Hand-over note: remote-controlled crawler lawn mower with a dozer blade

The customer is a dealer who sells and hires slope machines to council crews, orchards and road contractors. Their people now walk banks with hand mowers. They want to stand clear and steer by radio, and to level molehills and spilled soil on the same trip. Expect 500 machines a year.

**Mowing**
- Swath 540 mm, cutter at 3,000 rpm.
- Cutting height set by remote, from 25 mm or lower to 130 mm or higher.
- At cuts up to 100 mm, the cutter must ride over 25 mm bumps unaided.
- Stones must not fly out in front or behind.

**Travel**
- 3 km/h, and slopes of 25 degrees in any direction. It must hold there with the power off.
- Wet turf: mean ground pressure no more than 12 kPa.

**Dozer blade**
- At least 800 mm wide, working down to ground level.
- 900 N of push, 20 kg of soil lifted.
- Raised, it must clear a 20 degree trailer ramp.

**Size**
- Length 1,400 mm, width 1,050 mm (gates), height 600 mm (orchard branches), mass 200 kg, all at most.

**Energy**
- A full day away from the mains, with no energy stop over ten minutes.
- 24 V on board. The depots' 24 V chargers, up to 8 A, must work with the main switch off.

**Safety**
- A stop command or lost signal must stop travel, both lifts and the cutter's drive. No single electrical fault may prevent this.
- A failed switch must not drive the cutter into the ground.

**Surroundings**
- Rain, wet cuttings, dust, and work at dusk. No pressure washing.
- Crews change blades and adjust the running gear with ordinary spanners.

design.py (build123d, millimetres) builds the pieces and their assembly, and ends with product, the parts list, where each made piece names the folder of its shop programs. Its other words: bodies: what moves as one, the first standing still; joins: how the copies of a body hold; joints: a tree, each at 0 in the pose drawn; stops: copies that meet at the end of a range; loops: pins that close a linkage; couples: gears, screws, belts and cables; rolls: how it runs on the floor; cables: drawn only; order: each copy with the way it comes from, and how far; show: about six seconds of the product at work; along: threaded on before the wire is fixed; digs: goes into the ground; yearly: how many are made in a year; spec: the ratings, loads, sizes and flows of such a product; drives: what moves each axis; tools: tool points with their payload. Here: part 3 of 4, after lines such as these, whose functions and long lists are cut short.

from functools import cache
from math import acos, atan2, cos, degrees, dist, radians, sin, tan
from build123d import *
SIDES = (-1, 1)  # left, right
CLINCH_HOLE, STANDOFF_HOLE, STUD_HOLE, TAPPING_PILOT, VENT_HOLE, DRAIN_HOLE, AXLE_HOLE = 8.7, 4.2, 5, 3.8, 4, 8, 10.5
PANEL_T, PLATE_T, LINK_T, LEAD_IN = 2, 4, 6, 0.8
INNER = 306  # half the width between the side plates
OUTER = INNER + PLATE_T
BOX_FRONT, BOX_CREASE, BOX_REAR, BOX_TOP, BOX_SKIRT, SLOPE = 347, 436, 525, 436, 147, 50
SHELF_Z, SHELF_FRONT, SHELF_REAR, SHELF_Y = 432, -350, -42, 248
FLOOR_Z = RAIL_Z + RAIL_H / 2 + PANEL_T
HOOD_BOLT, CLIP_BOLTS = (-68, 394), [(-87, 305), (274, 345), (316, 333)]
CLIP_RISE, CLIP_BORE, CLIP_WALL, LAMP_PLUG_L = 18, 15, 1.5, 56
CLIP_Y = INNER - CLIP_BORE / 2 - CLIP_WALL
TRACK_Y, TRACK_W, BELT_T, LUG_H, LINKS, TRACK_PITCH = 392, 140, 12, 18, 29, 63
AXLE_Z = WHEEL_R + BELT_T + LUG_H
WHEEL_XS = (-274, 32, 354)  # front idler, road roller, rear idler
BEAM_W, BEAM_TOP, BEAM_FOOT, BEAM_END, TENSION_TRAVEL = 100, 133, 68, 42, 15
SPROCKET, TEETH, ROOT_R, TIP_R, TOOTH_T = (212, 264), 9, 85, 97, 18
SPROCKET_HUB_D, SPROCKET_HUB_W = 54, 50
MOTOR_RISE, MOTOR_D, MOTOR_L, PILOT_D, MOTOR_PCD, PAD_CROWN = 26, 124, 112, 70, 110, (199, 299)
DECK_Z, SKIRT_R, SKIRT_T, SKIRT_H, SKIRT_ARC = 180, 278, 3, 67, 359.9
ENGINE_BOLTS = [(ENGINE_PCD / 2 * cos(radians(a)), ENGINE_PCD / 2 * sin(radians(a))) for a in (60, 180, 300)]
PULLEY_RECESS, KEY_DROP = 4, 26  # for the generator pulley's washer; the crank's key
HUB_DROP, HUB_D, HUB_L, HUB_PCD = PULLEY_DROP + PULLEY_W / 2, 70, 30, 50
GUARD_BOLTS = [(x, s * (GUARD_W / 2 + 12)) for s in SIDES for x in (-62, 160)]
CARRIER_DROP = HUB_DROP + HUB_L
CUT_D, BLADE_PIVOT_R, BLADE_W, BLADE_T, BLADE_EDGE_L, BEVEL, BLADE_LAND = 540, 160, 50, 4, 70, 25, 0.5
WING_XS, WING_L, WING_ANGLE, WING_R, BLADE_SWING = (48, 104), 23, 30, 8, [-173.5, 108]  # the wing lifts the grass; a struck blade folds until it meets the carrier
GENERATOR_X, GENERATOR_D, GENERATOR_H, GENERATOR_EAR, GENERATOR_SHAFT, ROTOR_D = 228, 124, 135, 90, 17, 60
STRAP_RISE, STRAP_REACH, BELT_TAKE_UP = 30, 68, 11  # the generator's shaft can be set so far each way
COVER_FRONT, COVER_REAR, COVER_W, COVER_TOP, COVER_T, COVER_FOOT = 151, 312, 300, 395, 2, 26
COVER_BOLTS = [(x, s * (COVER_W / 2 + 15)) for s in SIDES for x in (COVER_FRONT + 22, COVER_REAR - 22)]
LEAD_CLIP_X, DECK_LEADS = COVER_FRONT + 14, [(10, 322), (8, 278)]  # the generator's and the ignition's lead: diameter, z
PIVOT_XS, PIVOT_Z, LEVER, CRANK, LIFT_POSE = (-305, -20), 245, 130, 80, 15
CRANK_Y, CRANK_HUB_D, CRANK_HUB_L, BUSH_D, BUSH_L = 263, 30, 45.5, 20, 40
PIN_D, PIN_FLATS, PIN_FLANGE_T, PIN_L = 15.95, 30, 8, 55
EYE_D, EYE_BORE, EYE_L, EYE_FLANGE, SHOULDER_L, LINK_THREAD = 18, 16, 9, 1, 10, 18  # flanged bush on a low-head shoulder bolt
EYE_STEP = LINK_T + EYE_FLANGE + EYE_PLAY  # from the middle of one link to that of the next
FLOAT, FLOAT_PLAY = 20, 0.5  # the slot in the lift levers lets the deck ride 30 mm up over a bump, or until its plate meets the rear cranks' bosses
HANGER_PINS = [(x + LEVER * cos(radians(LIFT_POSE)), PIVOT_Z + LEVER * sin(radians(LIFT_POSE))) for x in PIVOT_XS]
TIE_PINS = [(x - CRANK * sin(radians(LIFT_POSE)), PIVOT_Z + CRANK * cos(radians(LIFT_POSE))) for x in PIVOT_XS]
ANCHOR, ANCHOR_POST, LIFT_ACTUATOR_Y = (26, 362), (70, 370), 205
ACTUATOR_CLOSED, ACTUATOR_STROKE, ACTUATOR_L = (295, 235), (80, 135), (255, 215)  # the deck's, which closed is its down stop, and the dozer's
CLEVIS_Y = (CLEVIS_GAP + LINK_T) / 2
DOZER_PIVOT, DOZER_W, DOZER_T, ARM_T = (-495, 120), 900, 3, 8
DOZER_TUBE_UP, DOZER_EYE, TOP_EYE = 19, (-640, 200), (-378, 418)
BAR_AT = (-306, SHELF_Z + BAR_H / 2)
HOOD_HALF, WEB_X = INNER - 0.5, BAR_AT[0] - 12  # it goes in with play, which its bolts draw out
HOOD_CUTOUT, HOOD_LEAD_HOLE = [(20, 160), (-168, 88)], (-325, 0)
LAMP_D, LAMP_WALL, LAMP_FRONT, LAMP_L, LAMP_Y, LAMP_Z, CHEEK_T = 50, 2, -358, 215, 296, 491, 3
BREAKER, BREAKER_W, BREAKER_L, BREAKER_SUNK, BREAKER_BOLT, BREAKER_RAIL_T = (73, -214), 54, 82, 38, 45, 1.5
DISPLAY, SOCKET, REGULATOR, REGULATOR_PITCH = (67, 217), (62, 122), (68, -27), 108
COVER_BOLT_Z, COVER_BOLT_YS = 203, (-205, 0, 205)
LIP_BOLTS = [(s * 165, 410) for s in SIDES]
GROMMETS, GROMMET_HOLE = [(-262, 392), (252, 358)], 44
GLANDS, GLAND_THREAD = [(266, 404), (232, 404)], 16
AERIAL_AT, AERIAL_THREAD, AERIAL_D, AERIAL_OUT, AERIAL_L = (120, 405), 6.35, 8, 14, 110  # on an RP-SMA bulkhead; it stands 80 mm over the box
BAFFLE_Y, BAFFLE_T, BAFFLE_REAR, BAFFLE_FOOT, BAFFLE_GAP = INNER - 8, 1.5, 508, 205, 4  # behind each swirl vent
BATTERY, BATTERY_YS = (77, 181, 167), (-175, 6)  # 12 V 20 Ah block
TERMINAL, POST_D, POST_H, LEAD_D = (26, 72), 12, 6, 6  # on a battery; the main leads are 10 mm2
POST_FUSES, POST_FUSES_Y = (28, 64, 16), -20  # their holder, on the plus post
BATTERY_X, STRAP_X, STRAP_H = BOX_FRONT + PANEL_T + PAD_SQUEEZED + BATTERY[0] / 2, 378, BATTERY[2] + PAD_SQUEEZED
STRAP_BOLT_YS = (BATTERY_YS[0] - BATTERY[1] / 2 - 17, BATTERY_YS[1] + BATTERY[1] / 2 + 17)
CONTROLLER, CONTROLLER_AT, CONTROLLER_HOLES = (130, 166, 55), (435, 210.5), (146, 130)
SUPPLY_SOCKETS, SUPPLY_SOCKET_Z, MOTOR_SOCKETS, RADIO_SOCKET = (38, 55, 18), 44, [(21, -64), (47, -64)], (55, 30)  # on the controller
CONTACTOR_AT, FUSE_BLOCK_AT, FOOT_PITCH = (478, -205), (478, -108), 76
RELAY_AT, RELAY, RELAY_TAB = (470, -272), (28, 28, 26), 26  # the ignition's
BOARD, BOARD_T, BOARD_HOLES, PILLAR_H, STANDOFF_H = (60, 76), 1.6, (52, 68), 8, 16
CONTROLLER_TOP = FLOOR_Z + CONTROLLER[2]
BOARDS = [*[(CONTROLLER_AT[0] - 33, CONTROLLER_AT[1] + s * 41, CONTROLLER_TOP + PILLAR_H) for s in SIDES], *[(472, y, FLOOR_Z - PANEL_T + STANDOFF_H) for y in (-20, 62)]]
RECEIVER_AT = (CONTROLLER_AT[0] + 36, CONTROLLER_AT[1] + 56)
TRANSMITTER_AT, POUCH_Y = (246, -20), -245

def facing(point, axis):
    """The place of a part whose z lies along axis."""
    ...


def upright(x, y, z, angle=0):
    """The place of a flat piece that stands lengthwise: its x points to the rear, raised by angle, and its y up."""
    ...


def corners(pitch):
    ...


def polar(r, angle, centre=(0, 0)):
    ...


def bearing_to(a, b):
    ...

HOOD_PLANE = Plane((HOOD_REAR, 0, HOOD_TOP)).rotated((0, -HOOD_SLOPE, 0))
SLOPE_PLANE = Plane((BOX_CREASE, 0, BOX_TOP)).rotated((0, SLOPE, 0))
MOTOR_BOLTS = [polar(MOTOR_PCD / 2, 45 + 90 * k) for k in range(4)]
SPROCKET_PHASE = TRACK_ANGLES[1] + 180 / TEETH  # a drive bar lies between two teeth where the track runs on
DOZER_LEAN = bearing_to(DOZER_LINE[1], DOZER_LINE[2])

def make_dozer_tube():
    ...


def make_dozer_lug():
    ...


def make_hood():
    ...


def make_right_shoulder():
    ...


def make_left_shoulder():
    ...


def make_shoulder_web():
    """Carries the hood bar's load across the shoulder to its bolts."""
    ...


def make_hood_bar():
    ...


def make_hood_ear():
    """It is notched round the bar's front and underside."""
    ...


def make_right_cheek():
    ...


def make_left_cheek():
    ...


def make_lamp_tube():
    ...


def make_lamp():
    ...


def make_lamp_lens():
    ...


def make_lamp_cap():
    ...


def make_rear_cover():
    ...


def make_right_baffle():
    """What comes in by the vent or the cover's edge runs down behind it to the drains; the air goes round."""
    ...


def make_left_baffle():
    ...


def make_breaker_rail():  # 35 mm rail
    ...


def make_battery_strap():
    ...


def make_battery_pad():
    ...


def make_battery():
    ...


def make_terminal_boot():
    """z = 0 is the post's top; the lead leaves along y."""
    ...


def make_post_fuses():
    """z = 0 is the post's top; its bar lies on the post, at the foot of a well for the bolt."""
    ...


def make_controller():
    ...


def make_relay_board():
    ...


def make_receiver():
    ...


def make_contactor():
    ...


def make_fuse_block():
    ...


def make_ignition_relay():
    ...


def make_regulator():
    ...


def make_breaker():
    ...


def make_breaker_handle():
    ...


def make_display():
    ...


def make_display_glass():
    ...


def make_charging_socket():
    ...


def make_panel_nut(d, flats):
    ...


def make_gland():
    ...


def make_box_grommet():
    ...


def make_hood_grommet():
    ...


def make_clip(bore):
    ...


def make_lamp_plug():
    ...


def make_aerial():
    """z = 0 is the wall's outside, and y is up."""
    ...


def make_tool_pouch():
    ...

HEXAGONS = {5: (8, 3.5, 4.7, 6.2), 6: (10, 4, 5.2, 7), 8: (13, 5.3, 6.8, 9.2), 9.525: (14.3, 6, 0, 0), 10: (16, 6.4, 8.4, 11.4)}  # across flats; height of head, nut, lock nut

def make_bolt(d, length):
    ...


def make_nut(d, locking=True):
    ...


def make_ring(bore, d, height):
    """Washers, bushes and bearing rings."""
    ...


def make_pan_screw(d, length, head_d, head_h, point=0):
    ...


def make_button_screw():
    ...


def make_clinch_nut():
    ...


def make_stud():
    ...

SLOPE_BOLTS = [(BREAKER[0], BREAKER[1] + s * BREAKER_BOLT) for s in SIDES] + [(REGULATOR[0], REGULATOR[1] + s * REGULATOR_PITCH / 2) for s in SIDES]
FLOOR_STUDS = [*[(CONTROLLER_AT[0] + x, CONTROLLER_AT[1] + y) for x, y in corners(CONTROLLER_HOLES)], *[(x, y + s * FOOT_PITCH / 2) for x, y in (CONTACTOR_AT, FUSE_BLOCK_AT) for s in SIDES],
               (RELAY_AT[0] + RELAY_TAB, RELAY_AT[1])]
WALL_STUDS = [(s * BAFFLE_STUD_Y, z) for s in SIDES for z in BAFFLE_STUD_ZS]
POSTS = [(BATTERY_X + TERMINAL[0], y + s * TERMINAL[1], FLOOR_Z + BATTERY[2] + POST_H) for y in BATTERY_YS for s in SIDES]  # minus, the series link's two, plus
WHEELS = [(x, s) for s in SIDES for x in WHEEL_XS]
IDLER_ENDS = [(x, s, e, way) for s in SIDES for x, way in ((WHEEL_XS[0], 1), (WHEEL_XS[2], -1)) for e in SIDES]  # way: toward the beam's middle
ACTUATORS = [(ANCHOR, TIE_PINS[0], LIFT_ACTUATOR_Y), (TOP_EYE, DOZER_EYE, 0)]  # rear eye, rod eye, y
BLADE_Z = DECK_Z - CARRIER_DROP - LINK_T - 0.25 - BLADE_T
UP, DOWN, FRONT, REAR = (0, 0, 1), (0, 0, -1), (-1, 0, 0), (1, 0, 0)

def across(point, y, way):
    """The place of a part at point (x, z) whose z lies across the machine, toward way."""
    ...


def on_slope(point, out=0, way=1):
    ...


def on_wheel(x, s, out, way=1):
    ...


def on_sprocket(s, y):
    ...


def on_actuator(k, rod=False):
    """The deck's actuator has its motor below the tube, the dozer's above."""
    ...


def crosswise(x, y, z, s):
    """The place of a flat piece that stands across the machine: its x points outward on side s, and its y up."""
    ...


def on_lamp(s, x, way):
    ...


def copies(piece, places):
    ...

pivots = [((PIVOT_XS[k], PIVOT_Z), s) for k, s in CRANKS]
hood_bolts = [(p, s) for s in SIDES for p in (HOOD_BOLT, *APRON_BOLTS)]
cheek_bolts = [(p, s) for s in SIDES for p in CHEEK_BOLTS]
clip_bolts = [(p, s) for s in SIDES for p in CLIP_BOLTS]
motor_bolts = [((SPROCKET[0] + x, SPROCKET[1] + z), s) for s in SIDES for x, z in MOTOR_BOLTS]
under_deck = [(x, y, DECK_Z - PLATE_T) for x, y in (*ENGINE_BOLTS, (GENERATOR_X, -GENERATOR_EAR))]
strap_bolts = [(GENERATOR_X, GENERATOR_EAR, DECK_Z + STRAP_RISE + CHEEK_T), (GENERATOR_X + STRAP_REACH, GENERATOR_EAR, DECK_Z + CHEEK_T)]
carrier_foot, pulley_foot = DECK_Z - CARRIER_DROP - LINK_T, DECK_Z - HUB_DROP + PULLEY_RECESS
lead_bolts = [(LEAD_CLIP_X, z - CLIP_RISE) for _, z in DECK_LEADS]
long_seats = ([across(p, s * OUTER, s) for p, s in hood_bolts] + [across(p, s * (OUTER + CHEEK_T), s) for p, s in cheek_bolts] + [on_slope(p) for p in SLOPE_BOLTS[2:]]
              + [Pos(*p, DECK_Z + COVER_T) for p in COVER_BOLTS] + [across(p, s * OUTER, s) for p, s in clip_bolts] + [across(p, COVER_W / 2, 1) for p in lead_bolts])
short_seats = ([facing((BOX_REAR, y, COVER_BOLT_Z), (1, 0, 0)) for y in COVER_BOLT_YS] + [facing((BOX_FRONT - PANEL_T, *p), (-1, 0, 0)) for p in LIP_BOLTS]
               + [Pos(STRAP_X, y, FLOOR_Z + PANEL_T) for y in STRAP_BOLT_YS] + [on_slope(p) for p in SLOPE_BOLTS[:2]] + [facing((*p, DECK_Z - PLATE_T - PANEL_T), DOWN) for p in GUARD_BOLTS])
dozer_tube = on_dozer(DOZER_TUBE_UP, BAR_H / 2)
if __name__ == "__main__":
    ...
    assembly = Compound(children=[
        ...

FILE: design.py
        Pos(dozer_tube[0], 0, dozer_tube[1]) * Rot(0, 90 - DOZER_LEAN, 0) * Rot(0, 0, 90) * make_dozer_tube(),  # Dozer tube-1
        *copies(make_dozer_lug(), [upright(0, s * CLEVIS_Y, 0) for s in SIDES]),  # Dozer lug

        Location() * make_hood(),  # Hood-1
        Location() * make_left_shoulder(),  # Left shoulder-1
        Location() * make_right_shoulder(),  # Right shoulder-1
        *copies(make_shoulder_web(), [crosswise(WEB_X, SHELF_Y + PANEL_T, SHELF_Z - PANEL_T, s) for s in SIDES]),  # Shoulder web
        Pos(BAR_AT[0], 0, BAR_AT[1]) * Rot(0, 0, 90) * make_hood_bar(),  # Hood bar-1
        *copies(make_hood_ear(), [upright(0, s * CLEVIS_Y, 0) for s in SIDES]),  # Hood ear
        HOOD_PLANE.location * Pos(*HOOD_LEAD_HOLE) * make_hood_grommet(),  # Hood grommet-1
        Location() * make_left_cheek(),  # Left cheek-1
        Location() * make_right_cheek(),  # Right cheek-1
        *copies(make_lamp_tube(), [on_lamp(s, LAMP_FRONT, 1) for s in SIDES]),  # Lamp tube
        *copies(make_lamp(), [on_lamp(s, LAMP_FRONT, -1) for s in SIDES]),  # Lamp
        *copies(make_lamp_lens(), [on_lamp(s, LAMP_FRONT - 15, -1) for s in SIDES]),  # Lamp lens
        *copies(make_lamp_cap(), [on_lamp(s, LAMP_FRONT + LAMP_L, 1) for s in SIDES]),  # Lamp cap
        *copies(make_clip(CLIP_BORE), [Location(Plane(origin=(p[0], s * INNER, p[1]), x_dir=(s, 0, 0), z_dir=(0, -s, 0))) for p, s in clip_bolts]),  # Loom clip
        *copies(make_lamp_plug(), [facing((CLIP_BOLTS[0][0], s * CLIP_Y, CLIP_BOLTS[0][1] + CLIP_RISE), REAR) for s in SIDES]),  # Lamp plug
        *copies(make_nut(6), [across(p, s * (INNER - 2), -s) for p, s in clip_bolts] + [across(p, COVER_W / 2 - COVER_T - 2, -1) for p in lead_bolts]),  # Lock nut M6

        Location() * make_rear_cover(),  # Rear cover-1
        on_slope(BREAKER, -PANEL_T) * make_breaker_rail(),  # Breaker rail-1
        on_slope(BREAKER) * make_breaker(),  # Breaker-1
        on_slope(BREAKER) * make_breaker_handle(),  # Breaker handle-1
        on_slope(DISPLAY) * make_display(),  # Voltmeter-1
        on_slope(DISPLAY, 1.5) * make_display_glass(),  # Voltmeter glass-1
        on_slope(SOCKET) * make_charging_socket(),  # Charging socket-1
        on_slope(SOCKET, -PANEL_T, -1) * make_panel_nut(22, 27),  # Socket nut-1
        on_slope(REGULATOR, -PANEL_T) * make_regulator(),  # Regulator-1
        Location() * make_left_baffle(),  # Left baffle-1
        Location() * make_right_baffle(),  # Right baffle-1
        crosswise(BOX_FRONT, -AERIAL_AT[0], AERIAL_AT[1], -1) * make_aerial(),  # Aerial-1
        facing((BOX_FRONT + PANEL_T, *AERIAL_AT), REAR) * make_panel_nut(AERIAL_THREAD, 10),  # Aerial nut-1
        *copies(make_box_grommet(), [crosswise(BOX_FRONT, -y, z, -1) for y, z in GROMMETS]),  # Box grommet
        *copies(make_gland(), [facing((BOX_FRONT, *p), (-1, 0, 0)) for p in GLANDS]),  # Gland
        *copies(make_panel_nut(GLAND_THREAD, 22), [facing((BOX_FRONT + PANEL_T, *p), (1, 0, 0)) for p in GLANDS]),  # Gland nut
        *copies(make_battery(), [Pos(BATTERY_X, y, FLOOR_Z) for y in BATTERY_YS]),  # Battery
        *copies(make_terminal_boot(), [Pos(p) * Rot(0, 0, a) for p, a in zip(POSTS, (180, 0, 180))]),  # Terminal boot
        Pos(POSTS[3]) * make_post_fuses(),  # Battery fuse holder-1
        *copies(make_bolt(5, 12), [Pos(p) * Pos(0, 0, 2) for p in POSTS[3:]]),  # Terminal bolt
        Pos(STRAP_X, sum(BATTERY_YS) / 2, FLOOR_Z) * make_battery_strap(),  # Battery strap-1
        *copies(make_battery_pad(), [Pos(STRAP_X, sum(BATTERY_YS) / 2, FLOOR_Z + STRAP_H), Pos(BOX_FRONT + PANEL_T, sum(BATTERY_YS) / 2, FLOOR_Z + 40) * Rot(0, -90, 0)]),  # Battery pad
        Pos(*CONTROLLER_AT, FLOOR_Z) * make_controller(),  # Controller-1
        Pos(*RECEIVER_AT, CONTROLLER_TOP) * make_receiver(),  # Receiver-1
        Pos(*CONTACTOR_AT, FLOOR_Z) * make_contactor(),  # Contactor-1
        Pos(*FUSE_BLOCK_AT, FLOOR_Z) * make_fuse_block(),  # Fuse block-1
        Pos(*RELAY_AT, FLOOR_Z) * make_ignition_relay(),  # Ignition relay-1
        *copies(make_stud(), [Pos(*p, FLOOR_Z - PANEL_T) for p in FLOOR_STUDS] + [facing((BOX_FRONT, *p), REAR) for p in WALL_STUDS]),  # Stud
        *copies(make_nut(5), [Pos(*p, FLOOR_Z + 3) for p in FLOOR_STUDS] + [facing((BOX_FRONT + PANEL_T + BAFFLE_T, *p), REAR) for p in WALL_STUDS]),  # Lock nut M5

        *copies(make_relay_board(), [Pos(*p) for p in BOARDS]),  # Relay board
        *copies(make_ring(3, STANDOFF_HOLE, STANDOFF_H), [Pos(*p) * Pos(x, y, -STANDOFF_H) for p in BOARDS[2:] for x, y in corners(BOARD_HOLES)]),  # Standoff
        *copies(make_pan_screw(3, 6, 5.6, 2.4), [Pos(*p) * Pos(x, y, BOARD_T) for p in BOARDS for x, y in corners(BOARD_HOLES)]),  # Board screw
        across((SPROCKET[0], SPROCKET[1] + MOTOR_RISE), POUCH_Y - 5, 1) * make_ring(MOTOR_D, MOTOR_D + 2, 10),  # Pouch strap-1
        Pos(SPROCKET[0], POUCH_Y, SPROCKET[1] + MOTOR_RISE + MOTOR_D / 2 - 3) * make_tool_pouch(),  # Tool pouch-1

        *copies(make_clinch_nut(), [across(p, s * (HOOD_HALF - PANEL_T), -s) for p, s in hood_bolts + cheek_bolts] + [facing((BOX_REAR - 2 * PANEL_T, y, COVER_BOLT_Z), (-1, 0, 0)) for y in COVER_BOLT_YS]
                + [facing((STRAP_X, y, FLOOR_Z - PANEL_T), DOWN) for y in STRAP_BOLT_YS] + [on_slope(p, -PANEL_T - BREAKER_RAIL_T, -1) for p in SLOPE_BOLTS[:2]]
                + [facing((BOX_FRONT + PANEL_T, *p), (1, 0, 0)) for p in LIP_BOLTS] + [facing((*p, DECK_Z - PLATE_T), DOWN) for p in COVER_BOLTS] + [Pos(*p, DECK_Z) for p in GUARD_BOLTS]),  # Clinch nut
        *copies(make_ring(6.4, 12, 1.6), long_seats + short_seats),  # Washer M6
        *copies(make_bolt(6, 16), [seat * Pos(0, 0, 1.6) for seat in long_seats]),  # Bolt M6, thread lock
        *copies(make_bolt(6, 12), [seat * Pos(0, 0, 1.6) for seat in short_seats]),  # Short bolt M6, thread lock
        *copies(make_ring(8.4, 16, 1.6), [across(p, s * (OUTER + CHEEK_T), s) for p, s in motor_bolts] + [facing(p, DOWN) for p in under_deck] + [Pos(p) for p in strap_bolts]),  # Washer M8
        *copies(make_bolt(8, 25), [across(p, s * (OUTER + CHEEK_T + 1.6), s) for p, s in motor_bolts]),  # Motor bolt, thread lock
        *copies(make_bolt(8, 20), [facing(p, DOWN) * Pos(0, 0, 1.6) for p in under_deck] + [Pos(p) * Pos(0, 0, 1.6) for p in strap_bolts]
                + [facing((0, s * HUB_PCD / 2, carrier_foot), DOWN) for s in SIDES] + [facing((GENERATOR_X, 0, pulley_foot - 4), DOWN)]),  # Bolt M8, thread lock
        *copies(make_ring(10.5, 20, 2), [on_wheel(WHEEL_XS[1], s, e * BEAM_W / 2, e) for s in SIDES for e in SIDES] + [across(p, s * OUTER, s) for p, s in pivots[:2]] + [facing((0, 0, carrier_foot), DOWN)]),  # Washer M10
        *copies(make_ring(10.5, 34, 3), [on_sprocket(s, TRACK_Y + SPROCKET_HUB_W / 2) for s in SIDES] + [across(p, s * (INNER - PIN_L), -s) for p, s in pivots[2:]]),  # End washer
        *copies(make_bolt(10, 25), [on_wheel(WHEEL_XS[1], s, e * (BEAM_W / 2 + 2), e) for s in SIDES for e in SIDES] + [across(p, s * (OUTER + 2), s) for p, s in pivots[:2]]
                + [on_sprocket(s, TRACK_Y + SPROCKET_HUB_W / 2 + 3) for s in SIDES] + [across(p, s * (INNER - PIN_L - 3), -s) for p, s in pivots[2:]]),  # Bolt M10, thread lock
        *copies(make_button_screw(), [across(p, s * OUTER, s) for p, s in pivots[2:]]),  # Button screw, thread lock
    ])


# ---------------------------------------------------------------- product


def named(piece, *numbers):
    return [f"{piece}-{n}" for n in numbers]


def run(piece, first, last):
    return named(piece, *range(first, last + 1))


def made(piece, material, finish):
    return {piece: {"folder": piece.lower().replace(" ", "_"), "material": material, "finish": finish}}


def bought(piece, name, finish, material=None, grams=None, **more):
    return {piece: {"bought": name, "finish": finish, **({"material": material} if material else {}), **({"grams": grams} if grams else {}), **more}}


def thread(d, pitch, start, end, male=False):
    return {"male": male, "d": d, "pitch": pitch, "from": list(start), "to": list(end)}


STEEL, S355, SILVER, GREY, DARK, BLACK, ZINC = "mild steel S235", "structural steel S355", "#c4c1c6 paint", "#b4b0ae paint", "#161d21 paint", "black plastic", "zinc steel"
GEARMOTOR = "brushless DC geared motor 24 V 500 W, 42 N m at 100 rpm, with Hall encoder and spring brake, output bearings for 3 kN at 86 mm from the flange"
ENGINE = "vertical-shaft petrol engine 224 cc 4.5 kW with recoil starter, tank and silencer"
GENERATOR = "permanent-magnet generator 28 V 900 W"
DECK_ACTUATOR, DOZER_ACTUATOR = [f"linear actuator 24 V 1500 N 10 mm/s, stroke {travel}, closed {closed}, self-locking lead screw, limit switches, suppressed brushed motor, plug-in lead"
                                 for travel, closed in zip(ACTUATOR_STROKE, ACTUATOR_CLOSED)]
TRANSMITTER, LAMP = "radio transmitter 2.4 GHz, 10 channels, with its own cells", "LED spot lamp 24 V 10 W"
BREAKER_NAME, VOLTMETER, SOCKET_NAME = "two-pole circuit breaker and main switch 63 A DC, clips on 35 mm rail", "panel voltmeter 24 V, snap-in", "charging socket 24 V 10 A with dust cap, nut and 3 A break contact that the plug opens"

PIECES = {}
for entry in [
    *[made(p, STEEL, SILVER) for p in ("Side plate", "Motor pad", "Sill", "Cross tube", "Stub", "Gusset", "Track beam", "Tension lug", "Anchor post", "Upright", "Anchor ear", "Box tray", "Battery stop", "Hood",
                                       "Left shoulder", "Right shoulder", "Shoulder web", "Hood bar", "Hood ear", "Left cheek", "Right cheek", "Lamp tube")],
    *[made(p, STEEL, DARK) for p in ("Deck plate", "Deck skirt", "Long rib", "Cross rib", "Belt guard", "Hanger", "Bell crank", "Crank hub", "Torque tube", "Lift lever", "Tie bar", "Dozer blade", "Dozer tube",
                                     "Dozer lug", "Left baffle", "Right baffle", "Battery strap")],
    *[made(p, STEEL, ZINC) for p in ("Tension block", "Axle spacer", "Flap strip", "Generator strap", "Breaker rail")],
    *[made(p, "steel C45", ZINC) for p in ("Axle", "Pivot pin", "Cutter hub")],
    made("Rear cover", STEEL, GREY), made("Generator cover", STEEL, GREY), made("Dozer ear", S355, SILVER), made("Push arm", S355, DARK), made("Blade carrier", S355, DARK),
    made("Blade", "alloy steel 42CrMo4", "blackened steel"),
    made("Track wheel", "cast iron", DARK), made("Sprocket", "ductile iron", DARK), made("Debris flap", "rubber", "black rubber"), made("Relay board", "FR4", "green"),
    made("Flap carrier", STEEL, SILVER),
    bought("Track", "rubber track 140 x 63 x 29 with steel cords and drive bars", "#2b2927 rubber", "rubber", 6500),
    bought("Stub cap", "ribbed end cap for tube 35 x 25", "black rubber", "rubber EPDM"),
    bought("Gearmotor", GEARMOTOR, "#2a292c paint", "aluminium A380", 5900, threads=[thread(8, 1.25, (x, y, 0), (x, y, -20)) for x, y in MOTOR_BOLTS]),
    bought("Gearmotor shaft", GEARMOTOR, "steel", "alloy steel 42CrMo4", 700,
           threads=[thread(10, 1.5, (0, 0, TRACK_Y + SPROCKET_HUB_W / 2 - INNER - 2), (0, 0, TRACK_Y + SPROCKET_HUB_W / 2 - INNER - 28))]),
    bought("Engine", ENGINE, "#232326 paint", "aluminium A380", 10850, threads=[thread(8, 1.25, (x, y, 0), (x, y, 20)) for x, y in ENGINE_BOLTS]),
    bought("Engine shroud", ENGINE, "#b3182b plastic", "PA6", 1100), bought("Starter cover", ENGINE, "#3c3d3d plastic", "PA6", 600),
    bought("Fuel cap", ENGINE, "#303131 plastic", "PA6", 50),
    bought("Crankshaft", ENGINE, "steel", "alloy steel 42CrMo4", 850, threads=[thread(9.525, 1.058, (0, 0, 2 - CARRIER_DROP), (0, 0, 30 - CARRIER_DROP))]),
    bought("Generator", GENERATOR, "aluminium", "aluminium A380", 2900,
           threads=[thread(8, 1.25, (0, -GENERATOR_EAR, 0), (0, -GENERATOR_EAR, 20)), thread(8, 1.25, (0, GENERATOR_EAR, STRAP_RISE), (0, GENERATOR_EAR, STRAP_RISE - 20))]),
    bought("Generator shaft", GENERATOR, "steel", "steel C45", 1300, threads=[thread(8, 1.25, (0, 0, 1 + PULLEY_RECESS - HUB_DROP), (0, 0, 23 + PULLEY_RECESS - HUB_DROP))]),
    bought("Engine pulley", "V-belt pulley Z 100, bore 25 with keyway", "aluminium", "aluminium A356"), bought("Generator pulley", "V-belt pulley Z 56, bore 17 with keyway", "aluminium", "aluminium A356"),
    bought("V-belt", "cogged V-belt ZX 26.5, 10 x 6, inside length 670", "black rubber", "rubber"),
    bought("Deck actuator", DECK_ACTUATOR, "#2a292c paint", "aluminium A380", 1250), bought("Dozer actuator", DOZER_ACTUATOR, "aluminium", "aluminium A380", 1200),
    bought("Deck actuator lid", DECK_ACTUATOR, BLACK, "PA6", 20), bought("Deck actuator rod", DECK_ACTUATOR, "stainless steel", "stainless steel 304", 300),
    bought("Dozer actuator lid", DOZER_ACTUATOR, BLACK, "PA6", 20), bought("Dozer actuator rod", DOZER_ACTUATOR, "stainless steel", "stainless steel 304", 240),
    bought("Lamp", LAMP, "#d9992b paint", "aluminium 6061-T6", 170), bought("Lamp lens", LAMP, "clear", "PC", 6),
    bought("Lamp cap", "ribbed plug for tube 50 x 2, with lead hole", "black rubber", "rubber EPDM"),
    bought("Lamp plug", "sealed two-pole in-line plug and socket 24 V 5 A", BLACK, "PA6", 12),
    bought("Battery", "sealed lead-acid battery 12 V 20 Ah", BLACK, "ABS", 5800,
           threads=[thread(5, 0.8, (TERMINAL[0], s * TERMINAL[1], BATTERY[2] + POST_H), (TERMINAL[0], s * TERMINAL[1], BATTERY[2] + POST_H - 12)) for s in SIDES]),
    bought("Terminal boot", "right-angle terminal boot for 10 mm2 cable", "black rubber", "rubber EPDM"),
    bought("Battery fuse holder", "battery-post fuse holder 32 V with fuses of 80, 40 and 10 A", "#b3182b plastic", "PA6-GF30", 70),
    bought("Controller", "two-channel brushless motor controller 24 V 2 x 60 A with separate logic supply, radio mixer, brake outputs and fan", "aluminium", "aluminium A380", 900,
           threads=[thread(3, 0.5, (bx - CONTROLLER_AT[0] + x, by - CONTROLLER_AT[1] + y, CONTROLLER[2] + PILLAR_H), (bx - CONTROLLER_AT[0] + x, by - CONTROLLER_AT[1] + y, CONTROLLER[2]))
                    for bx, by, _ in BOARDS[:2] for x, y in corners(BOARD_HOLES)]),
    bought("Receiver", "radio receiver 2.4 GHz 5 V, 10 channels with fail-safe and aerial lead", BLACK, "ABS", 15),
    bought("Contactor", "DC contactor 100 A, coil 24 V 4 W with diode", BLACK, "PA6-GF30", 350),
    bought("Fuse block", "fuse block 32 V 100 A, two buses of three blade fuses, with minus bar", BLACK, "PA6-GF30", 120),
    bought("Ignition relay", "sealed relay with break contact 400 V 5 A, coil 24 V 1.5 W with diode, mounting tab", BLACK, "PA6-GF30", 40),
    bought("Regulator", "rectifier and float-charge regulator 27.4 V 35 A, temperature compensated", "aluminium", "aluminium A380", 380,
           threads=[thread(6, 1, (0, s * REGULATOR_PITCH / 2, 0), (0, s * REGULATOR_PITCH / 2, -16)) for s in SIDES]),
    bought("Breaker", BREAKER_NAME, "#e8dccb plastic", "PA6", 300), bought("Breaker handle", BREAKER_NAME, "#1f5fb4 plastic", "PA6", 8),
    bought("Voltmeter", VOLTMETER, "#3b3533 plastic", "ABS", 30), bought("Voltmeter glass", VOLTMETER, "#9a948f plastic", "PC", 2),
    bought("Charging socket", SOCKET_NAME, BLACK, "PA6", 25, threads=[thread(22, 1, (0, 0, 0), (0, 0, -24), True)]),
    bought("Socket nut", "panel nut M22 x 1", BLACK, "PA6", threads=[thread(22, 1, (0, 0, 0), (0, 0, 5))]),
    bought("Transmitter", TRANSMITTER, "#e9e5e2 plastic", "ABS", 420), bought("Transmitter controls", TRANSMITTER, "#2e2823 plastic", "ABS", 120),
    bought("Transmitter screen", TRANSMITTER, "#85867a plastic", "PC", 5),
    bought("Tool pouch", "cloth pouch for the plug spanner", "#e6cfba fabric", "fabric"), bought("Pouch strap", "webbing band 10 x 1", "#8d8a88 fabric", "fabric", flexible=True),
    bought("Box grommet", "split cable-entry grommet 44 x 2 for leads of 12, 5 and 3.5", "black rubber", "rubber"), bought("Hood grommet", "split cable grommet 16 x 2", "black rubber", "rubber"),
    bought("Loom clip", "P-clip 15 mm", BLACK, "PA6"), bought("Generator clip", "P-clip 10 mm", BLACK, "PA6"), bought("Ignition clip", "P-clip 8 mm", BLACK, "PA6"),
    bought("Gland", "cable gland M16 x 1.5 for 5 to 10 mm", BLACK, "PA6", threads=[thread(GLAND_THREAD, 1.5, (0, 0, 0), (0, 0, -8), True)]),
    bought("Gland nut", "gland lock nut M16 x 1.5", BLACK, "PA6", threads=[thread(GLAND_THREAD, 1.5, (0, 0, 0), (0, 0, 5))]),
    bought("Battery pad", "self-adhesive closed-cell foam strip 25 x 8", "black rubber", "foam"),
    bought("Aerial", "sealed whip antenna 2.4 GHz on a right-angle RP-SMA bulkhead", BLACK, "ABS", 15, threads=[thread(AERIAL_THREAD, 0.706, (0, 0, 0), (0, 0, -9), True)]),
    bought("Aerial nut", "panel nut 1/4-36 UNS", "brass", "brass C360", threads=[thread(AERIAL_THREAD, 0.706, (0, 0, 0), (0, 0, 5))]),
    *[bought(f"Bearing {ring} ring", "sealed ball bearing 6204-2RS, 20 x 47 x 14", "steel", "bearing steel 100Cr6", grams) for ring, grams in (("outer", 80), ("inner", 28))],
    bought("Pivot bush", "sintered bronze bush 16 x 20 x 40", "bronze", "sintered bronze"), bought("Eye bush", "flanged PTFE-lined bronze bush 16 x 18 x 9", "bronze", "phosphor bronze"),
    bought("Circlip", "internal circlip DIN 472 47 x 1.75", "blackened steel", "spring steel", flexible=True), bought("Key", "parallel key DIN 6885 A 8 x 7 x 36", "steel", "steel C45"),
    bought("Link screw", "low-head socket shoulder bolt 16 x 10, M10, class 10.9", ZINC, "alloy steel 42CrMo4", threads=[thread(10, 1.5, (0, 0, -SHOULDER_L), (0, 0, -SHOULDER_L - LINK_THREAD), True)]),
    bought("Clevis screw", "shoulder screw ISO 7379 10 x 35, M8", ZINC, "alloy steel 42CrMo4", threads=[thread(8, 1.25, (0, 0, -35), (0, 0, -48), True)]),
    bought("Blade bolt", "low hexagon-head shoulder bolt for swinging blades 16 x 4.5, M10, class 10.9, 24 across flats", ZINC, "alloy steel 42CrMo4", threads=[thread(10, 1.5, (0, 0, -4.5), (0, 0, -23.5), True)]),
    bought("Lock nut M10", "nylon-insert nut ISO 7040 M10, full height, class 10", ZINC, "steel C45", threads=[thread(10, 1.5, (0, 0, 0), (0, 0, HEXAGONS[10][2]))]),
    bought("Crank bolt, thread lock", "hexagon bolt 3/8-24 UNF x 1 1/4, grade 8", ZINC, "alloy steel 42CrMo4", threads=[thread(9.525, 1.058, (0, 0, 0), (0, 0, -32), True)]),
    bought("End washer", "large washer ISO 7094 M10", ZINC, STEEL), bought("Pulley washer", "heavy washer DIN 6340 M8", ZINC, "steel C45"),
    *[{piece: {"bought": name}} for piece, name in {
        "Motor bolt, thread lock": "ISO4017 M8x25", "Idler bolt, thread lock": "ISO4017 M10x35", "Tension screw": "ISO4017 M8x60", "Tension nut": "ISO4032 M8",
        "Bolt M10, thread lock": "ISO4017 M10x25", "Bolt M8, thread lock": "ISO4017 M8x20", "Bolt M6, thread lock": "ISO4017 M6x16", "Short bolt M6, thread lock": "ISO4017 M6x12",
        "Link nut, thread lock": "ISO4032 M10", "Lock nut M5": "ISO7040 M5", "Stud": "STUD M5x12", "Washer M10": "ISO7089 M10", "Washer M8": "ISO7089 M8",
        "Washer M6": "ISO7089 M6", "Terminal bolt": "ISO4017 M5x12", "Lock nut M8": "ISO7040 M8", "Lock nut M6": "ISO7040 M6", "Clinch nut": "CLINCH M6", "Standoff": "STANDOFF M3x16",
        "Button screw, thread lock": "ISO7380 M10x20", "Board screw": "ISO7045 M3x6", "Tapping screw": "TAPPING 4.8x16"}.items()],
]:
    PIECES.update(entry)

SIDE_NAMES = {-1: "left", 1: "right"}
WHEEL_NAMES = [f"{SIDE_NAMES[s]} {name}" for s in SIDES for name in ("front idler", "road roller", "rear idler")]
BLADE_NAMES, Y_AXIS = ("first blade", "second blade"), [0, 1, 0]


def xyz(point, y):
    return [point[0], y, point[1]]


def hinge(name, on, moves, at, axis=Y_AXIS, **more):
    return {"name": name, "type": "hinge", "on": on, "moves": moves, "at": at, "axis": list(axis), **more}


def stroke(k):
    """How far actuator k runs in and out from where it stands."""
    return [round(ACTUATOR_CLOSED[k] + run_out - dist(*ACTUATORS[k][:2]), 1) for run_out in (0, ACTUATOR_STROKE[k])]


def rod_axis(k):
    return xyz(polar(1, bearing_to(*ACTUATORS[k][:2])), 0)


DECK_STROKE = stroke(0)
DOZER_STROKE = stroke(1)
DECK_UNIT, DOZER_UNIT = [[f"{name} actuator{part}-1" for part in ("", " lid", " rod")] for name in ("Deck", "Dozer")]

BODIES = {
    "chassis": ["Side plate-1"],
    **{f"{SIDE_NAMES[s]} sprocket": [f"Sprocket-{n}", f"Gearmotor shaft-{n}", f"Key-{n}", f"End washer-{n}", f"Bolt M10, thread lock-{6 + n}"] for n, s in enumerate(SIDES, 1)},
    **{name: [f"Track wheel-{n}", f"Circlip-{n}", *run("Bearing outer ring", 2 * n - 1, 2 * n)] for n, name in enumerate(WHEEL_NAMES, 1)},
    "lift shaft": ["Torque tube-1", *run("Bell crank", 1, 2), *run("Crank hub", 1, 2), *run("Pivot bush", 1, 2), *run("Lift lever", 1, 2), *named("Link screw", 1, 2, 5, 6),
                   *named("Link nut, thread lock", 1, 2, 5, 6)],
    "float pin": ["Clevis screw-2", "Lock nut M8-2"],
    **{f"{SIDE_NAMES[s]} rear crank": [f"Bell crank-{n}", f"Crank hub-{n}", f"Pivot bush-{n}", *named("Link screw", n, n + 4), *named("Link nut, thread lock", n, n + 4)] for n, s in enumerate(SIDES, 3)},
    **{f"{SIDE_NAMES[s]} tie bar": [f"Tie bar-{n}", *named("Eye bush", n + 4, n + 6)] for n, s in enumerate(SIDES, 1)},
    "deck": ["Deck plate-1", "Deck skirt-1", *run("Long rib", 1, 2), *run("Cross rib", 1, 2), "Belt guard-1", *run("Washer M6", 34, 37), *run("Short bolt M6, thread lock", 10, 13),
             *run("Hanger", 1, 4), *run("Eye bush", 1, 4), "Engine-1", "Engine shroud-1", "Starter cover-1", "Fuel cap-1", "Generator-1",
             "Generator strap-1", "V-belt-1", "Generator cover-1", "Transmitter-1", "Transmitter controls-1", "Transmitter screen-1", *run("Washer M8", 9, 14),
             *run("Bolt M8, thread lock", 1, 6), "Lock nut M8-5", *run("Clinch nut", 20, 27), "Generator clip-1", "Ignition clip-1", *run("Lock nut M6", 7, 8),
             *[name for piece in ("Washer M6", "Bolt M6, thread lock") for name in named(piece, 13, 14, 15, 16, 23, 24)]],
    "cutter": ["Crankshaft-1", "Key-3", "Engine pulley-1", "Cutter hub-1", "Blade carrier-1", *run("Blade bolt", 1, 2), *run("Lock nut M10", 1, 2), "Washer M10-7",
               "Crank bolt, thread lock-1", *run("Bolt M8, thread lock", 7, 8)],
    "first blade": ["Blade-1"], "second blade": ["Blade-2"],
    "generator rotor": ["Generator shaft-1", "Generator pulley-1", "Pulley washer-1", "Bolt M8, thread lock-9"],
    "deck actuator": DECK_UNIT[:2], "deck rod": DECK_UNIT[2:],
    "dozer": ["Dozer blade-1", *run("Push arm", 1, 2), "Dozer tube-1", *run("Dozer lug", 1, 2), *run("Link screw", 9, 10), *run("Link nut, thread lock", 9, 10), "Clevis screw-4", "Lock nut M8-4"],
    "dozer actuator": DOZER_UNIT[:2], "dozer rod": DOZER_UNIT[2:],
}

# The hinges of the lift and the dozer have no stops of their own: the actuators' own ends, just past their limit switches, end their travel.
# A deck that floats past its highest setting stops with its plate under the rear cranks' bosses.
JOINTS = [
    *[hinge(f"{SIDE_NAMES[s]} track", "chassis", f"{SIDE_NAMES[s]} sprocket", xyz(SPROCKET, s * TRACK_Y)) for s in SIDES],
    *[hinge(name, "chassis", name, [x, s * TRACK_Y, AXLE_Z]) for name, (x, s) in zip(WHEEL_NAMES, WHEELS)],
    hinge("lift shaft", "chassis", "lift shaft", [PIVOT_XS[0], 0, PIVOT_Z]),
    *[hinge(f"{SIDE_NAMES[s]} rear crank", "chassis", f"{SIDE_NAMES[s]} rear crank", [PIVOT_XS[1], s * CRANK_Y, PIVOT_Z]) for s in SIDES],
    *[hinge(f"{SIDE_NAMES[s]} tie bar", "lift shaft", f"{SIDE_NAMES[s]} tie bar", xyz(TIE_PINS[0], s * (CRANK_Y + EYE_STEP))) for s in SIDES],
    hinge("deck hanger", "lift shaft", "deck", xyz(HANGER_PINS[0], 0)),
    hinge("deck actuator swing", "chassis", "deck actuator", xyz(ANCHOR, LIFT_ACTUATOR_Y)),
    {"name": "deck lift", "type": "slide", "on": "deck actuator", "moves": "deck rod", "at": xyz(TIE_PINS[0], LIFT_ACTUATOR_Y), "axis": rod_axis(0), "range": DECK_STROKE, "after": {"deck float.slide": 0}},
    {"name": "deck float", "type": "turn-slide", "on": "lift shaft", "moves": "float pin", "at": xyz(TIE_PINS[0], LIFT_ACTUATOR_Y), "axis": xyz(polar(1, LIFT_POSE), 0), "about": Y_AXIS,
     "range": {"slide": [0, FLOAT]}, "holds_by": "load"},  # the deck's weight keeps the slot's front end on the pin
    hinge("cutter", "deck", "cutter", [0, 0, DECK_Z], DOWN),  # clockwise from above
    *[hinge(name, "cutter", name, [s * BLADE_PIVOT_R, 0, BLADE_Z + BLADE_T / 2], UP, range=BLADE_SWING, holds_by="load") for name, s in zip(BLADE_NAMES, SIDES)],
    hinge("generator", "deck", "generator rotor", [GENERATOR_X, 0, DECK_Z], DOWN),
    hinge("dozer pivot", "chassis", "dozer", xyz(DOZER_PIVOT, 0)),
    hinge("dozer actuator swing", "chassis", "dozer actuator", xyz(TOP_EYE, 0)),
    {"name": "dozer lift", "type": "slide", "on": "dozer actuator", "moves": "dozer rod", "at": xyz(DOZER_EYE, 0), "axis": rod_axis(1), "range": DOZER_STROKE},
]

STOPS = [
    *[{"joint": "deck float.slide", "at": end, "between": ["Clevis screw-2", "Lift lever-1"]} for end in (0, FLOAT)],
    *[{"joint": name, "at": end, "between": [f"Blade-{n}", "Blade carrier-1"]} for n, name in enumerate(BLADE_NAMES, 1) for end in BLADE_SWING],
]

LOOPS = [
    {"between": ["deck rod", "float pin"], "at": xyz(TIE_PINS[0], LIFT_ACTUATOR_Y), "axis": Y_AXIS},
    *[{"between": [f"{SIDE_NAMES[s]} tie bar", f"{SIDE_NAMES[s]} rear crank"], "at": xyz(TIE_PINS[1], s * (CRANK_Y + EYE_STEP)), "axis": Y_AXIS} for s in SIDES],
    *[{"between": ["deck", f"{SIDE_NAMES[s]} rear crank"], "at": xyz(HANGER_PINS[1], s * (CRANK_Y - EYE_STEP)), "axis": Y_AXIS} for s in SIDES],
    {"between": ["dozer rod", "dozer"], "at": xyz(DOZER_EYE, 0), "axis": Y_AXIS},
]

COUPLES = [
    *[{"follows": name, "drive": f"{SIDE_NAMES[s]} track", "between": [f"Track wheel-{n}", f"Sprocket-{1 + (s > 0)}"], "belt": f"Track-{1 + (s > 0)}"}
      for n, (name, (x, s)) in enumerate(zip(WHEEL_NAMES, WHEELS), 1) if x != WHEEL_XS[1]],
    {"follows": "generator", "drive": "cutter", "between": ["Generator pulley-1", "Engine pulley-1"], "belt": "V-belt-1"},
]

CLINCHED_IN = ["Left shoulder-1", "Hood-1", "Hood-1", "Right shoulder-1", "Hood-1", "Hood-1", *["Left shoulder-1"] * 2, *["Right shoulder-1"] * 2, *["Box tray-1"] * 5, *["Breaker rail-1"] * 2,
               *["Box tray-1"] * 2, *["Deck plate-1"] * 8]
BUSHED_IN = [*run("Hanger", 1, 4), *named("Tie bar", 1, 2, 1, 2), *run("Dozer ear", 1, 2)]

# All welds are MIG fillets, stitched on the 2 mm panels.
WELDS = [
    *[(f"{part}-{n}", f"Side plate-{n}") for part in ("Sill", "Motor pad") for n in (1, 2)], *[(f"Sill-{n}", f"Cross tube-{m}") for n in (1, 2) for m in (1, 2)],
    *[(f"Cross tube-{m}", f"Side plate-{n}") for n in (1, 2) for m in (1, 2)], *[("Box tray-1", other) for other in ("Side plate-1", "Side plate-2", "Cross tube-2", "Battery stop-1")],
    *[(f"Gusset-{n}", other) for n in range(1, 5) for other in (f"Stub-{n}", f"Side plate-{(n + 1) // 2}")], *[("Upright-1", other) for other in ("Sill-2", "Side plate-2", "Anchor post-1")],
    *[(f"Stub-{n}", f"{part}-{(n + 1) // 2}") for n in range(1, 5) for part in ("Side plate", "Track beam")], *[(f"Tension lug-{n}", f"Track beam-{(n + 3) // 4}") for n in range(1, 9)],
    *[(f"Dozer ear-{n}", other) for n in (1, 2) for other in ("Cross tube-1", f"Side plate-{n}")], ("Anchor post-1", "Side plate-2"), *[(f"Anchor ear-{n}", "Anchor post-1") for n in (1, 2)],
    *[(f"Flap carrier-{n}", f"Cross tube-{n}") for n in (1, 2)],  # stitch welds along both legs
    ("Deck skirt-1", "Deck plate-1"), *[(f"Hanger-{n}", other) for n in range(1, 5) for other in ("Deck plate-1", f"Cross rib-{(n + 1) // 2}")],
    *[(f"{kind} rib-{n}", "Deck plate-1") for kind in ("Long", "Cross") for n in (1, 2)], *[(f"Long rib-{n}", f"Cross rib-{m}") for n in (1, 2) for m in (1, 2)],
    *[(f"Bell crank-{n}", f"Crank hub-{n}") for n in range(1, 5)], *[(f"{part}-{n}", "Torque tube-1") for part in ("Bell crank", "Lift lever") for n in (1, 2)],
    ("Dozer tube-1", "Dozer blade-1"), *[(f"{part}-{n}", other) for part in ("Push arm", "Dozer lug") for n in (1, 2) for other in ("Dozer blade-1", "Dozer tube-1")],
    *[(f"{side} shoulder-1", other) for side in ("Left", "Right") for other in ("Hood-1", "Hood bar-1")], *[(f"Hood ear-{n}", "Hood bar-1") for n in (1, 2)],
    ("Shoulder web-1", "Left shoulder-1"), ("Shoulder web-2", "Right shoulder-1"), ("Lamp tube-1", "Left cheek-1"), ("Lamp tube-2", "Right cheek-1"),
]
JOINS = [
    *[[a, b, "weld"] for a, b in WELDS],
    *[[f"Clinch nut-{n}", sheet, "press"] for n, sheet in enumerate(CLINCHED_IN, 1)], *[[f"Standoff-{n}", "Box tray-1", "press"] for n in range(1, 9)],
    *[[f"Stud-{n}", "Box tray-1", "press"] for n in range(1, 14)], *[[f"Terminal boot-{n}", f"Battery-{(n + 1) // 2}", "press"] for n in (1, 2, 3)],
    *[[f"Eye bush-{n}", link, "press"] for n, link in enumerate(BUSHED_IN, 1)], *[[f"Pivot bush-{n}", f"Crank hub-{n}", "press"] for n in range(1, 5)],
    *[[f"Bearing outer ring-{n}", f"Track wheel-{(n + 1) // 2}", "press"] for n in range(1, 13)], *[[f"Stub cap-{n}", f"Stub-{n}", "press"] for n in range(1, 5)],
    *[[f"Lamp cap-{n}", f"Lamp tube-{n}", "press"] for n in (1, 2)], *[[f"Lamp-{n}", f"Lamp tube-{n}", "glue"] for n in (1, 2)],  # the lamps are bedded in silicone
    ["Receiver-1", "Controller-1", "glue"],  # double-sided foam tape
    ["Breaker-1", "Breaker rail-1", "snap"], ["Voltmeter-1", "Rear cover-1", "snap"], ["Battery pad-1", "Battery strap-1", "glue"], ["Battery pad-2", "Box tray-1", "glue"],
    ["Voltmeter glass-1", "Voltmeter-1", "glue"], ["Transmitter screen-1", "Transmitter controls-1", "glue"], *[[f"Lamp lens-{n}", f"Lamp-{n}", "glue"] for n in (1, 2)],  # as sold
    ["Transmitter-1", "Generator cover-1", "rests"],  # only laid down there: at work it is in the operator's hands and doesn't ride along
    ["Lamp plug-1", "Loom clip-1", "clamp"], ["Lamp plug-2", "Loom clip-4", "clamp"], ["Pouch strap-1", "Gearmotor-1", "tie"], ["Tool pouch-1", "Pouch strap-1", "sew"],
]


def put(names, way=UP, travel=60, **more):
    return {"put": [names] if isinstance(names, str) else list(names), "from": list(way), "travel": travel, **more}


def group(name, *steps):
    return {"group": name, "steps": list(steps)}


def first(*names):
    return {"put": list(names)}


def bolted(size, numbers, way, bolts=None):
    return [put(named(f"Washer {size}", *numbers), way, 10), put(named(f"Bolt {size}, thread lock", *(bolts or numbers)), way, 28)]


def short_bolted(numbers, way):
    return [put(named("Washer M6", *[24 + n for n in numbers]), way, 10), put(named("Short bolt M6, thread lock", *numbers), way, 16)]


def out(s):
    return 0, s, 0


OFF_SLOPE, INTO_SLOPE = tuple(SLOPE_PLANE.z_dir), tuple(-SLOPE_PLANE.z_dir)
BOTH = list(enumerate(SIDES, 1))


def chassis_steps():
    steps = [group("tray", first("Box tray-1"), put("Battery stop-1"), put(run("Clinch nut", 11, 13), FRONT, 10), put(run("Clinch nut", 14, 15), DOWN, 10),
                   put(run("Clinch nut", 18, 19), REAR, 10), put(run("Standoff", 1, 8), DOWN, 20), put(run("Stud", 1, 9), DOWN, 15), put(run("Stud", 10, 13), FRONT, 15)),
             first("Cross tube-1"), put(run("Sill", 1, 2), REAR), put("Cross tube-2", REAR), put(run("Dozer ear", 1, 2), FRONT), put("Flap carrier-1", FRONT), put("Flap carrier-2", REAR)]
    for n, s in BOTH:
        steps += [group(f"beam {n}", first(f"Track beam-{n}"), put(named("Tension lug", 4 * n - 3, 4 * n - 1), out(-s), 30), put(named("Tension lug", 4 * n - 2, 4 * n), out(s), 30),
                        put(run("Stub", 2 * n - 1, 2 * n))), put(f"Side plate-{n}", out(s)), put(f"Motor pad-{n}", out(s)), put(f"@beam {n}", out(s)),
                  put(run("Gusset", 2 * n - 1, 2 * n), out(s), 30)]
    steps += [put("@tray", UP, 300), put("Upright-1", out(-1)), group("anchor", first("Anchor post-1"), put(run("Anchor ear", 1, 2), FRONT)), put("@anchor", out(-1))]
    for n, s in BOTH:
        steps += [put(run("Stub cap", 2 * n - 1, 2 * n), out(s)), put(f"Eye bush-{8 + n}", out(s), 15)]
    return steps


def running_gear_steps():
    steps = []
    for n, (x, s) in enumerate(WHEELS, 1):
        steps += [group(f"wheel {n}", first(f"Track wheel-{n}"), *[put([f"Bearing outer ring-{m}", f"Bearing inner ring-{m}"], out(s), 40) for m in (2 * n - 1, 2 * n)],
                        put(f"Circlip-{n}", out(s), 10), put(f"Axle-{n}", out(-s), 70), put(f"Axle spacer-{n}", out(s), 40)),
                  put(f"@wheel {n}", DOWN, 120)]
    for n, (x, s, e, way) in enumerate(IDLER_ENDS, 1):
        steps += [group(f"tensioner {n}", first(f"Tension screw-{n}"), put(f"Tension nut-{n}", (-way, 0, 0), 60)), put(f"@tensioner {n}", (way, 0, 0), 45), put(f"Tension nut-{8 + n}", (-way, 0, 0), 32),
                  put(f"Tension block-{n}", DOWN, 30), put(f"Idler bolt, thread lock-{n}", out(s * e), 40)]
    for n, s in BOTH:
        steps += [*bolted("M10", [2 * n - 1], out(-s)), *bolted("M10", [2 * n], out(s)),
                  put([f"Gearmotor-{n}", f"Gearmotor shaft-{n}"], out(-s), 120), put(run("Washer M8", 4 * n - 3, 4 * n), out(s), 10), put(run("Motor bolt, thread lock", 4 * n - 3, 4 * n), out(s), 28),
                  put(f"Key-{n}", xyz(polar(1, SPROCKET_PHASE), 0), 15), put(f"Sprocket-{n}", out(s), 70), put(f"End washer-{n}", out(s), 10), put(f"Bolt M10, thread lock-{6 + n}", out(s), 28)]
    return steps


def lift_steps():
    linkage = [first("Torque tube-1"), put("Lift lever-1", out(1), 100), put("Lift lever-2", out(1), 80)]
    for n, s in BOTH:
        linkage += [group(f"crank {n}", first(f"Crank hub-{n}"), put(f"Bell crank-{n}", out(-s), 20)), put(f"@crank {n}", out(s), 20)]
    for n, s in BOTH:
        linkage += [put(f"Pivot bush-{n}", out(s), 45), put(f"Pivot pin-{n}", out(s)),
                    group(f"crank {n + 2}", first(f"Crank hub-{n + 2}"), put(f"Bell crank-{n + 2}", out(-s), 20), put(f"Pivot bush-{n + 2}", out(s), 45), put(f"Pivot pin-{n + 2}", out(s)),
                          put(f"End washer-{n + 2}", out(-s), 10), put(f"Bolt M10, thread lock-{8 + n}", out(-s), 28)),
                    group(f"tie {n}", first(f"Tie bar-{n}"), put(named("Eye bush", n + 4, n + 6), out(-s), 15)), put(f"@tie {n}", out(s), 20), put(f"@crank {n + 2}", out(-s), 60),
                    put(named("Link screw", n + 4, n + 6), out(s), 30), put(named("Link nut, thread lock", n + 4, n + 6), out(-s), 20)]
    steps = [group("linkage", *linkage), {"put": ["@linkage"], "path": [[-75, 0, 0], [0, 0, 260]]}]
    for n, s in BOTH:
        steps += [*bolted("M10", [4 + n], out(s)), put(f"Button screw, thread lock-{n}", out(s), 25)]
    steps += [group("deck", first("Deck plate-1"), put(run("Clinch nut", 20, 23), DOWN, 10), put(run("Clinch nut", 24, 27), UP, 10), put("Deck skirt-1", DOWN),
                    put(run("Long rib", 1, 2)), put(run("Cross rib", 1, 2)), put(run("Hanger", 1, 4)),
                    *[put(named("Eye bush", n, n + 2), out(s), 15) for n, s in BOTH]), put("@deck", DOWN, 260)]
    for n, s in BOTH:
        steps += [put(named("Link screw", n, n + 2), out(-s), 30), put(named("Link nut, thread lock", n, n + 2), out(s), 20)]
    return steps + [{"put": DECK_UNIT, "path": [[-14, 0, 0], [0, 0, 170]]}, put(run("Clevis screw", 1, 2), out(-1), 52), put(run("Lock nut M8", 1, 2), out(1), 15)]


def cutter_steps():
    return [put(["Engine-1", "Engine shroud-1", "Starter cover-1", "Fuel cap-1", "Crankshaft-1"], UP, 330), *bolted("M8", (9, 10, 11), DOWN, (1, 2, 3)),
            put(["Generator-1", "Generator shaft-1"], UP, 300), *bolted("M8", [12], DOWN, [4]), put("Generator strap-1"), *bolted("M8", (13, 14), UP, (5, 6)), put("Lock nut M8-5", DOWN, 15),
            put("Key-3", REAR, 15), put("Engine pulley-1", DOWN), put("Generator pulley-1", DOWN), put("Pulley washer-1", DOWN, 10), put("Bolt M8, thread lock-9", DOWN, 28),
            {"put": ["V-belt-1"], "in_place": "wound"},  # endless: laid on with the generator swung in
            put("Belt guard-1", DOWN, 80), *short_bolted(range(10, 14), DOWN),
            group("rotor", first("Blade carrier-1"), put("Cutter hub-1"), put(run("Bolt M8, thread lock", 7, 8), DOWN, 28), put(run("Blade", 1, 2), DOWN, 20), put(run("Blade bolt", 1, 2), DOWN, 30),
                  put(run("Lock nut M10", 1, 2), UP, 20)), put("@rotor", DOWN), put("Washer M10-7", DOWN, 10), put("Crank bolt, thread lock-1", DOWN, 36),
            {"put": ["Generator cover-1"], "path": [[0, 0, 1], [0, 0, 280]]}, *bolted("M6", range(13, 17), UP),
            {"put": ["Generator clip-1", "Ignition clip-1"], "path": [[-30, 0, 0], [0, 35, 0], [0, 0, 260]]}, *bolted("M6", (23, 24), out(1)),
            {"put": run("Lock nut M6", 7, 8), "path": [[0, -12, 0], [-30, 0, 0], [0, 50, 0], [0, 0, 260]]}]

def box_steps():
    return [*[step for n, way in ((1, FRONT), (2, REAR)) for step in (put(f"Debris flap-{n}", way, 20), put(f"Flap strip-{n}", way, 20), put(run("Tapping screw", 4 * n - 3, 4 * n), way, 20))],
            put(run("Box grommet", 1, 2), FRONT, 15), put(run("Gland", 1, 2), FRONT, 15), put(run("Gland nut", 1, 2), REAR, 15),
            {"put": ["Aerial-1"], "path": [[-10, 0, 0], [0, 0, 60]]}, put("Aerial nut-1", REAR, 15),
            put(["Controller-1", "Contactor-1", "Fuse block-1", "Ignition relay-1"], UP, 260), put(run("Lock nut M5", 1, 9), UP, 15),
            {"put": ["Left baffle-1", "Right baffle-1"], "path": [[11, 0, 0], [0, 0, 240]]}, put(run("Lock nut M5", 10, 13), REAR, 15),
            put(run("Relay board", 1, 4)), put(run("Board screw", 1, 16), UP, 10), put("Receiver-1"), put("Battery pad-2", REAR, 20), *[put(f"Battery-{n}", UP, 260) for n in (1, 2)],
            group("strap", first("Battery strap-1"), put("Battery pad-1", DOWN, 20)), put("@strap", UP, 260), *short_bolted((6, 7), UP),
            put("Battery fuse holder-1"), put("Terminal bolt-1", UP, 30), put(run("Terminal boot", 1, 3), UP, 20),
            group("rail", first("Breaker rail-1"), put(run("Clinch nut", 16, 17), INTO_SLOPE, 10), put(["Breaker-1", "Breaker handle-1"], OFF_SLOPE)),
            group("rear cover", first("Rear cover-1"), put("@rail", INTO_SLOPE), put("Regulator-1", INTO_SLOPE, 20), *short_bolted((8, 9), OFF_SLOPE), *bolted("M6", (11, 12), OFF_SLOPE),
                  put(["Voltmeter-1", "Voltmeter glass-1"], OFF_SLOPE, 30), put("Charging socket-1", OFF_SLOPE, 30), put("Socket nut-1", INTO_SLOPE, 25)),
            put("@rear cover", UP, 300), *short_bolted((1, 2, 3), REAR), *short_bolted((4, 5), FRONT)]


def front_steps():
    steps = []
    for n, s in BOTH:
        steps += [put(run("Loom clip", 3 * n - 2, 3 * n), out(-s), 10), *bolted("M6", range(14 + 3 * n, 17 + 3 * n), out(s)),
                  put(f"Lock nut M6-{3 * n - 2}", out(-s), 12), *[put(f"Lock nut M6-{m}", out(-s), 40) for m in (3 * n - 1, 3 * n)],
                  group(f"shoulder {n}", first(f"{SIDE_NAMES[s].title()} shoulder-1"), put(named("Clinch nut", 3 * n - 2, 5 + 2 * n, 6 + 2 * n), out(-s), 10), put(f"Shoulder web-{n}", FRONT, 40))]
    steps += [put(run("Lamp plug", 1, 2), REAR, 40), group("hood", first("Hood-1"), *[put(run("Clinch nut", 3 * n - 1, 3 * n), out(-s), 10) for n, s in BOTH], *[put(f"@shoulder {n}", UP, 100) for n, s in BOTH], put("Hood bar-1"),
                    put(run("Hood ear", 1, 2), FRONT), put("Hood grommet-1", tuple(HOOD_PLANE.z_dir), 15)), put("@hood", UP, 280)]
    for n, s in BOTH:
        steps += [*bolted("M6", range(3 * n - 2, 3 * n + 1), out(s)),
                  group(f"lamp {n}", first(f"{SIDE_NAMES[s].title()} cheek-1"), put(f"Lamp tube-{n}"), put([f"Lamp-{n}", f"Lamp lens-{n}"], FRONT, 80), put(f"Lamp cap-{n}", REAR, 20)),
                  put(f"@lamp {n}", out(s)), *bolted("M6", (5 + 2 * n, 6 + 2 * n), out(s))]
    steps += [group("dozer", first("Dozer blade-1"), put("Dozer tube-1", REAR), put(run("Push arm", 1, 2), REAR), put(run("Dozer lug", 1, 2), xyz(polar(1, DOZER_LEAN - 90), 0))), put("@dozer", FRONT, 80)]
    for n, s in BOTH:
        steps += [put(f"Link screw-{8 + n}", out(-s), 30), put(f"Link nut, thread lock-{8 + n}", out(s), 20)]
    return steps + [{"put": DOZER_UNIT, "path": [[-7, 0, 0], [0, 0, 18], [-60, 0, 75]]},
                    put(run("Clevis screw", 3, 4), out(-1), 52), put(run("Lock nut M8", 3, 4), out(1), 15)]


# Each weldment is powder coated, with threads and seats masked, before its bushes, caps and grommets go in.
# A shoulder screw is drawn up against its shoulder, at 25 N m in the links and 40 in the blades, and leaves its eye free.
ORDER = [*chassis_steps(), *running_gear_steps(), *lift_steps(), *cutter_steps(), *box_steps(), *front_steps(),
         {"put": run("Track", 1, 2), "in_place": "wound"},  # endless: levered on with the tensioners slack
         put(["Transmitter-1", "Transmitter controls-1", "Transmitter screen-1"]), {"put": ["Pouch strap-1"], "in_place": "tied"}, put("Tool pouch-1")]


def cable(d, finish, *runs):
    """Each run, (body, corner, corner, ...), moves with its body and is bent at 3.3 diameters; from one run to the next the cable hangs free."""
    through = []
    for body, *points in runs:
        points = [Vector(p) for p in points]
        ways = [(b - a).normalized() for a, b in zip(points, points[1:])]
        stations = [(points[0], ways[0])]
        for corner, before, after in zip(points[1:], ways, ways[1:]):
            reach = 3.3 * d * tan(radians(before.get_angle(after)) / 2)
            stations += [(corner - before * reach, before), (corner + after * reach, after)]
        through += [[body, [round(v, 1) for v in p], [round(v, 3) for v in way]] for p, way in [*stations, (points[-1], ways[-1])]]
    return {"d": d, "finish": finish, "through": through}


def wire(d, finish, *points):
    return cable(d, finish, ("chassis", *points))


def under_slope(s, y, depth):
    return tuple(SLOPE_PLANE.from_local_coords((s, y, -depth)))


def from_post(k, dy):
    """From post k out through its boot."""
    x, y, z = POSTS[k]
    return [(x, y + along, z + LEAD_D / 2) for along in (0, dy)]


def post_fuse(k, height):
    """From the main (0), the generator's or the socket's fuse on the plus post straight up to a height."""
    x, y, z = POSTS[3]
    return rising((x - 2, y + POST_FUSES_Y - 22 + 13 * k), z + POST_FUSES[2], height)


def pole(s, end, depth, beyond):
    """A point on the way into the breaker: its minus (-1) or plus pole, at the battery (-1) or the load end."""
    return under_slope(BREAKER[0] + end * (BREAKER_L / 2 + beyond), BREAKER[1] + s * BREAKER_W / 4, depth)


def plug(k, at, height, aside=0):
    """From board k's plug straight up to a height."""
    x, y, z = BOARDS[k]
    return [(x + at[0], y + at[1] + aside, level) for level in (z + BOARD_T, height)]


def through_wall(s, lead, inside=375, outside=320):
    y, z = GROMMETS[s > 0]
    return [(x, y + lead[1], z + lead[2]) for x in (inside, outside)]


def rising(point, *heights):
    return [(*point[:2], z) for z in heights]


def on_controller(point):
    return CONTROLLER_AT[0] + point[0], CONTROLLER_AT[1] + point[1]


def into_controller(k, height=284):
    x, y = on_controller((SUPPLY_SOCKETS[k], -CONTROLLER[1] / 2 - 8))
    return [*rising((x, y - 22), height, FLOOR_Z + SUPPLY_SOCKET_Z), (x, y, FLOOR_Z + SUPPLY_SOCKET_Z)]


def bus(k, height, aside=0):
    """Down to the fuse block's stud for the standing (-1) or the switched bus (0), or for the minus bar (1)."""
    return rising((FUSE_BLOCK_AT[0] + 18 + aside, FUSE_BLOCK_AT[1] + 18 * k), height, FLOOR_Z + 24)


def fuse(k, height):
    """From fuse k and the minus bar beside it straight up to a height."""
    return rising((FUSE_BLOCK_AT[0] - 18, FUSE_BLOCK_AT[1] + 9 * k - 22.5), FLOOR_Z + 24, height)


def channel(k, height):
    return rising((RECEIVER_AT[0] - 16, RECEIVER_AT[1] + 4 * k - 8), CONTROLLER_TOP + 11, height)


def on_actuator_case(k, *points):
    return [tuple((on_actuator(k) * Pos(*p)).position) for p in points]


def past_motor(s, dy, dz):
    """From the grommet through the two rear clips and over the gear case; then down the left side plate, or over the anchor post on the right."""
    rear, middle = (z + CLIP_RISE for _, z in CLIP_BOLTS[:0:-1])
    onward = ((160, 366), (105, 330)) if s < 0 else ((160, 366), (105, 392), (42, 392))
    return [(x, s * (CLIP_Y + dy), z + dz) for x, z in ((336, rear), (303, rear), (286, middle), (230, middle), *onward)]


def through_gland(k, inside, outside):
    return [(x, *GLANDS[k]) for x in (inside, outside)]


def through_lead_clip(k, front, rear):
    """Down into a hanging loop ahead of the generator cover, up again and back through the clip."""
    d, z = DECK_LEADS[k]
    y, loop = COVER_W / 2 - COVER_T - CLIP_WALL - d / 2, 7 * d
    return [(front + 8, y + loop, z - 15), (front, y + loop, z - loop), (front, y, z - loop), (front, y, z), (rear, y, z)]
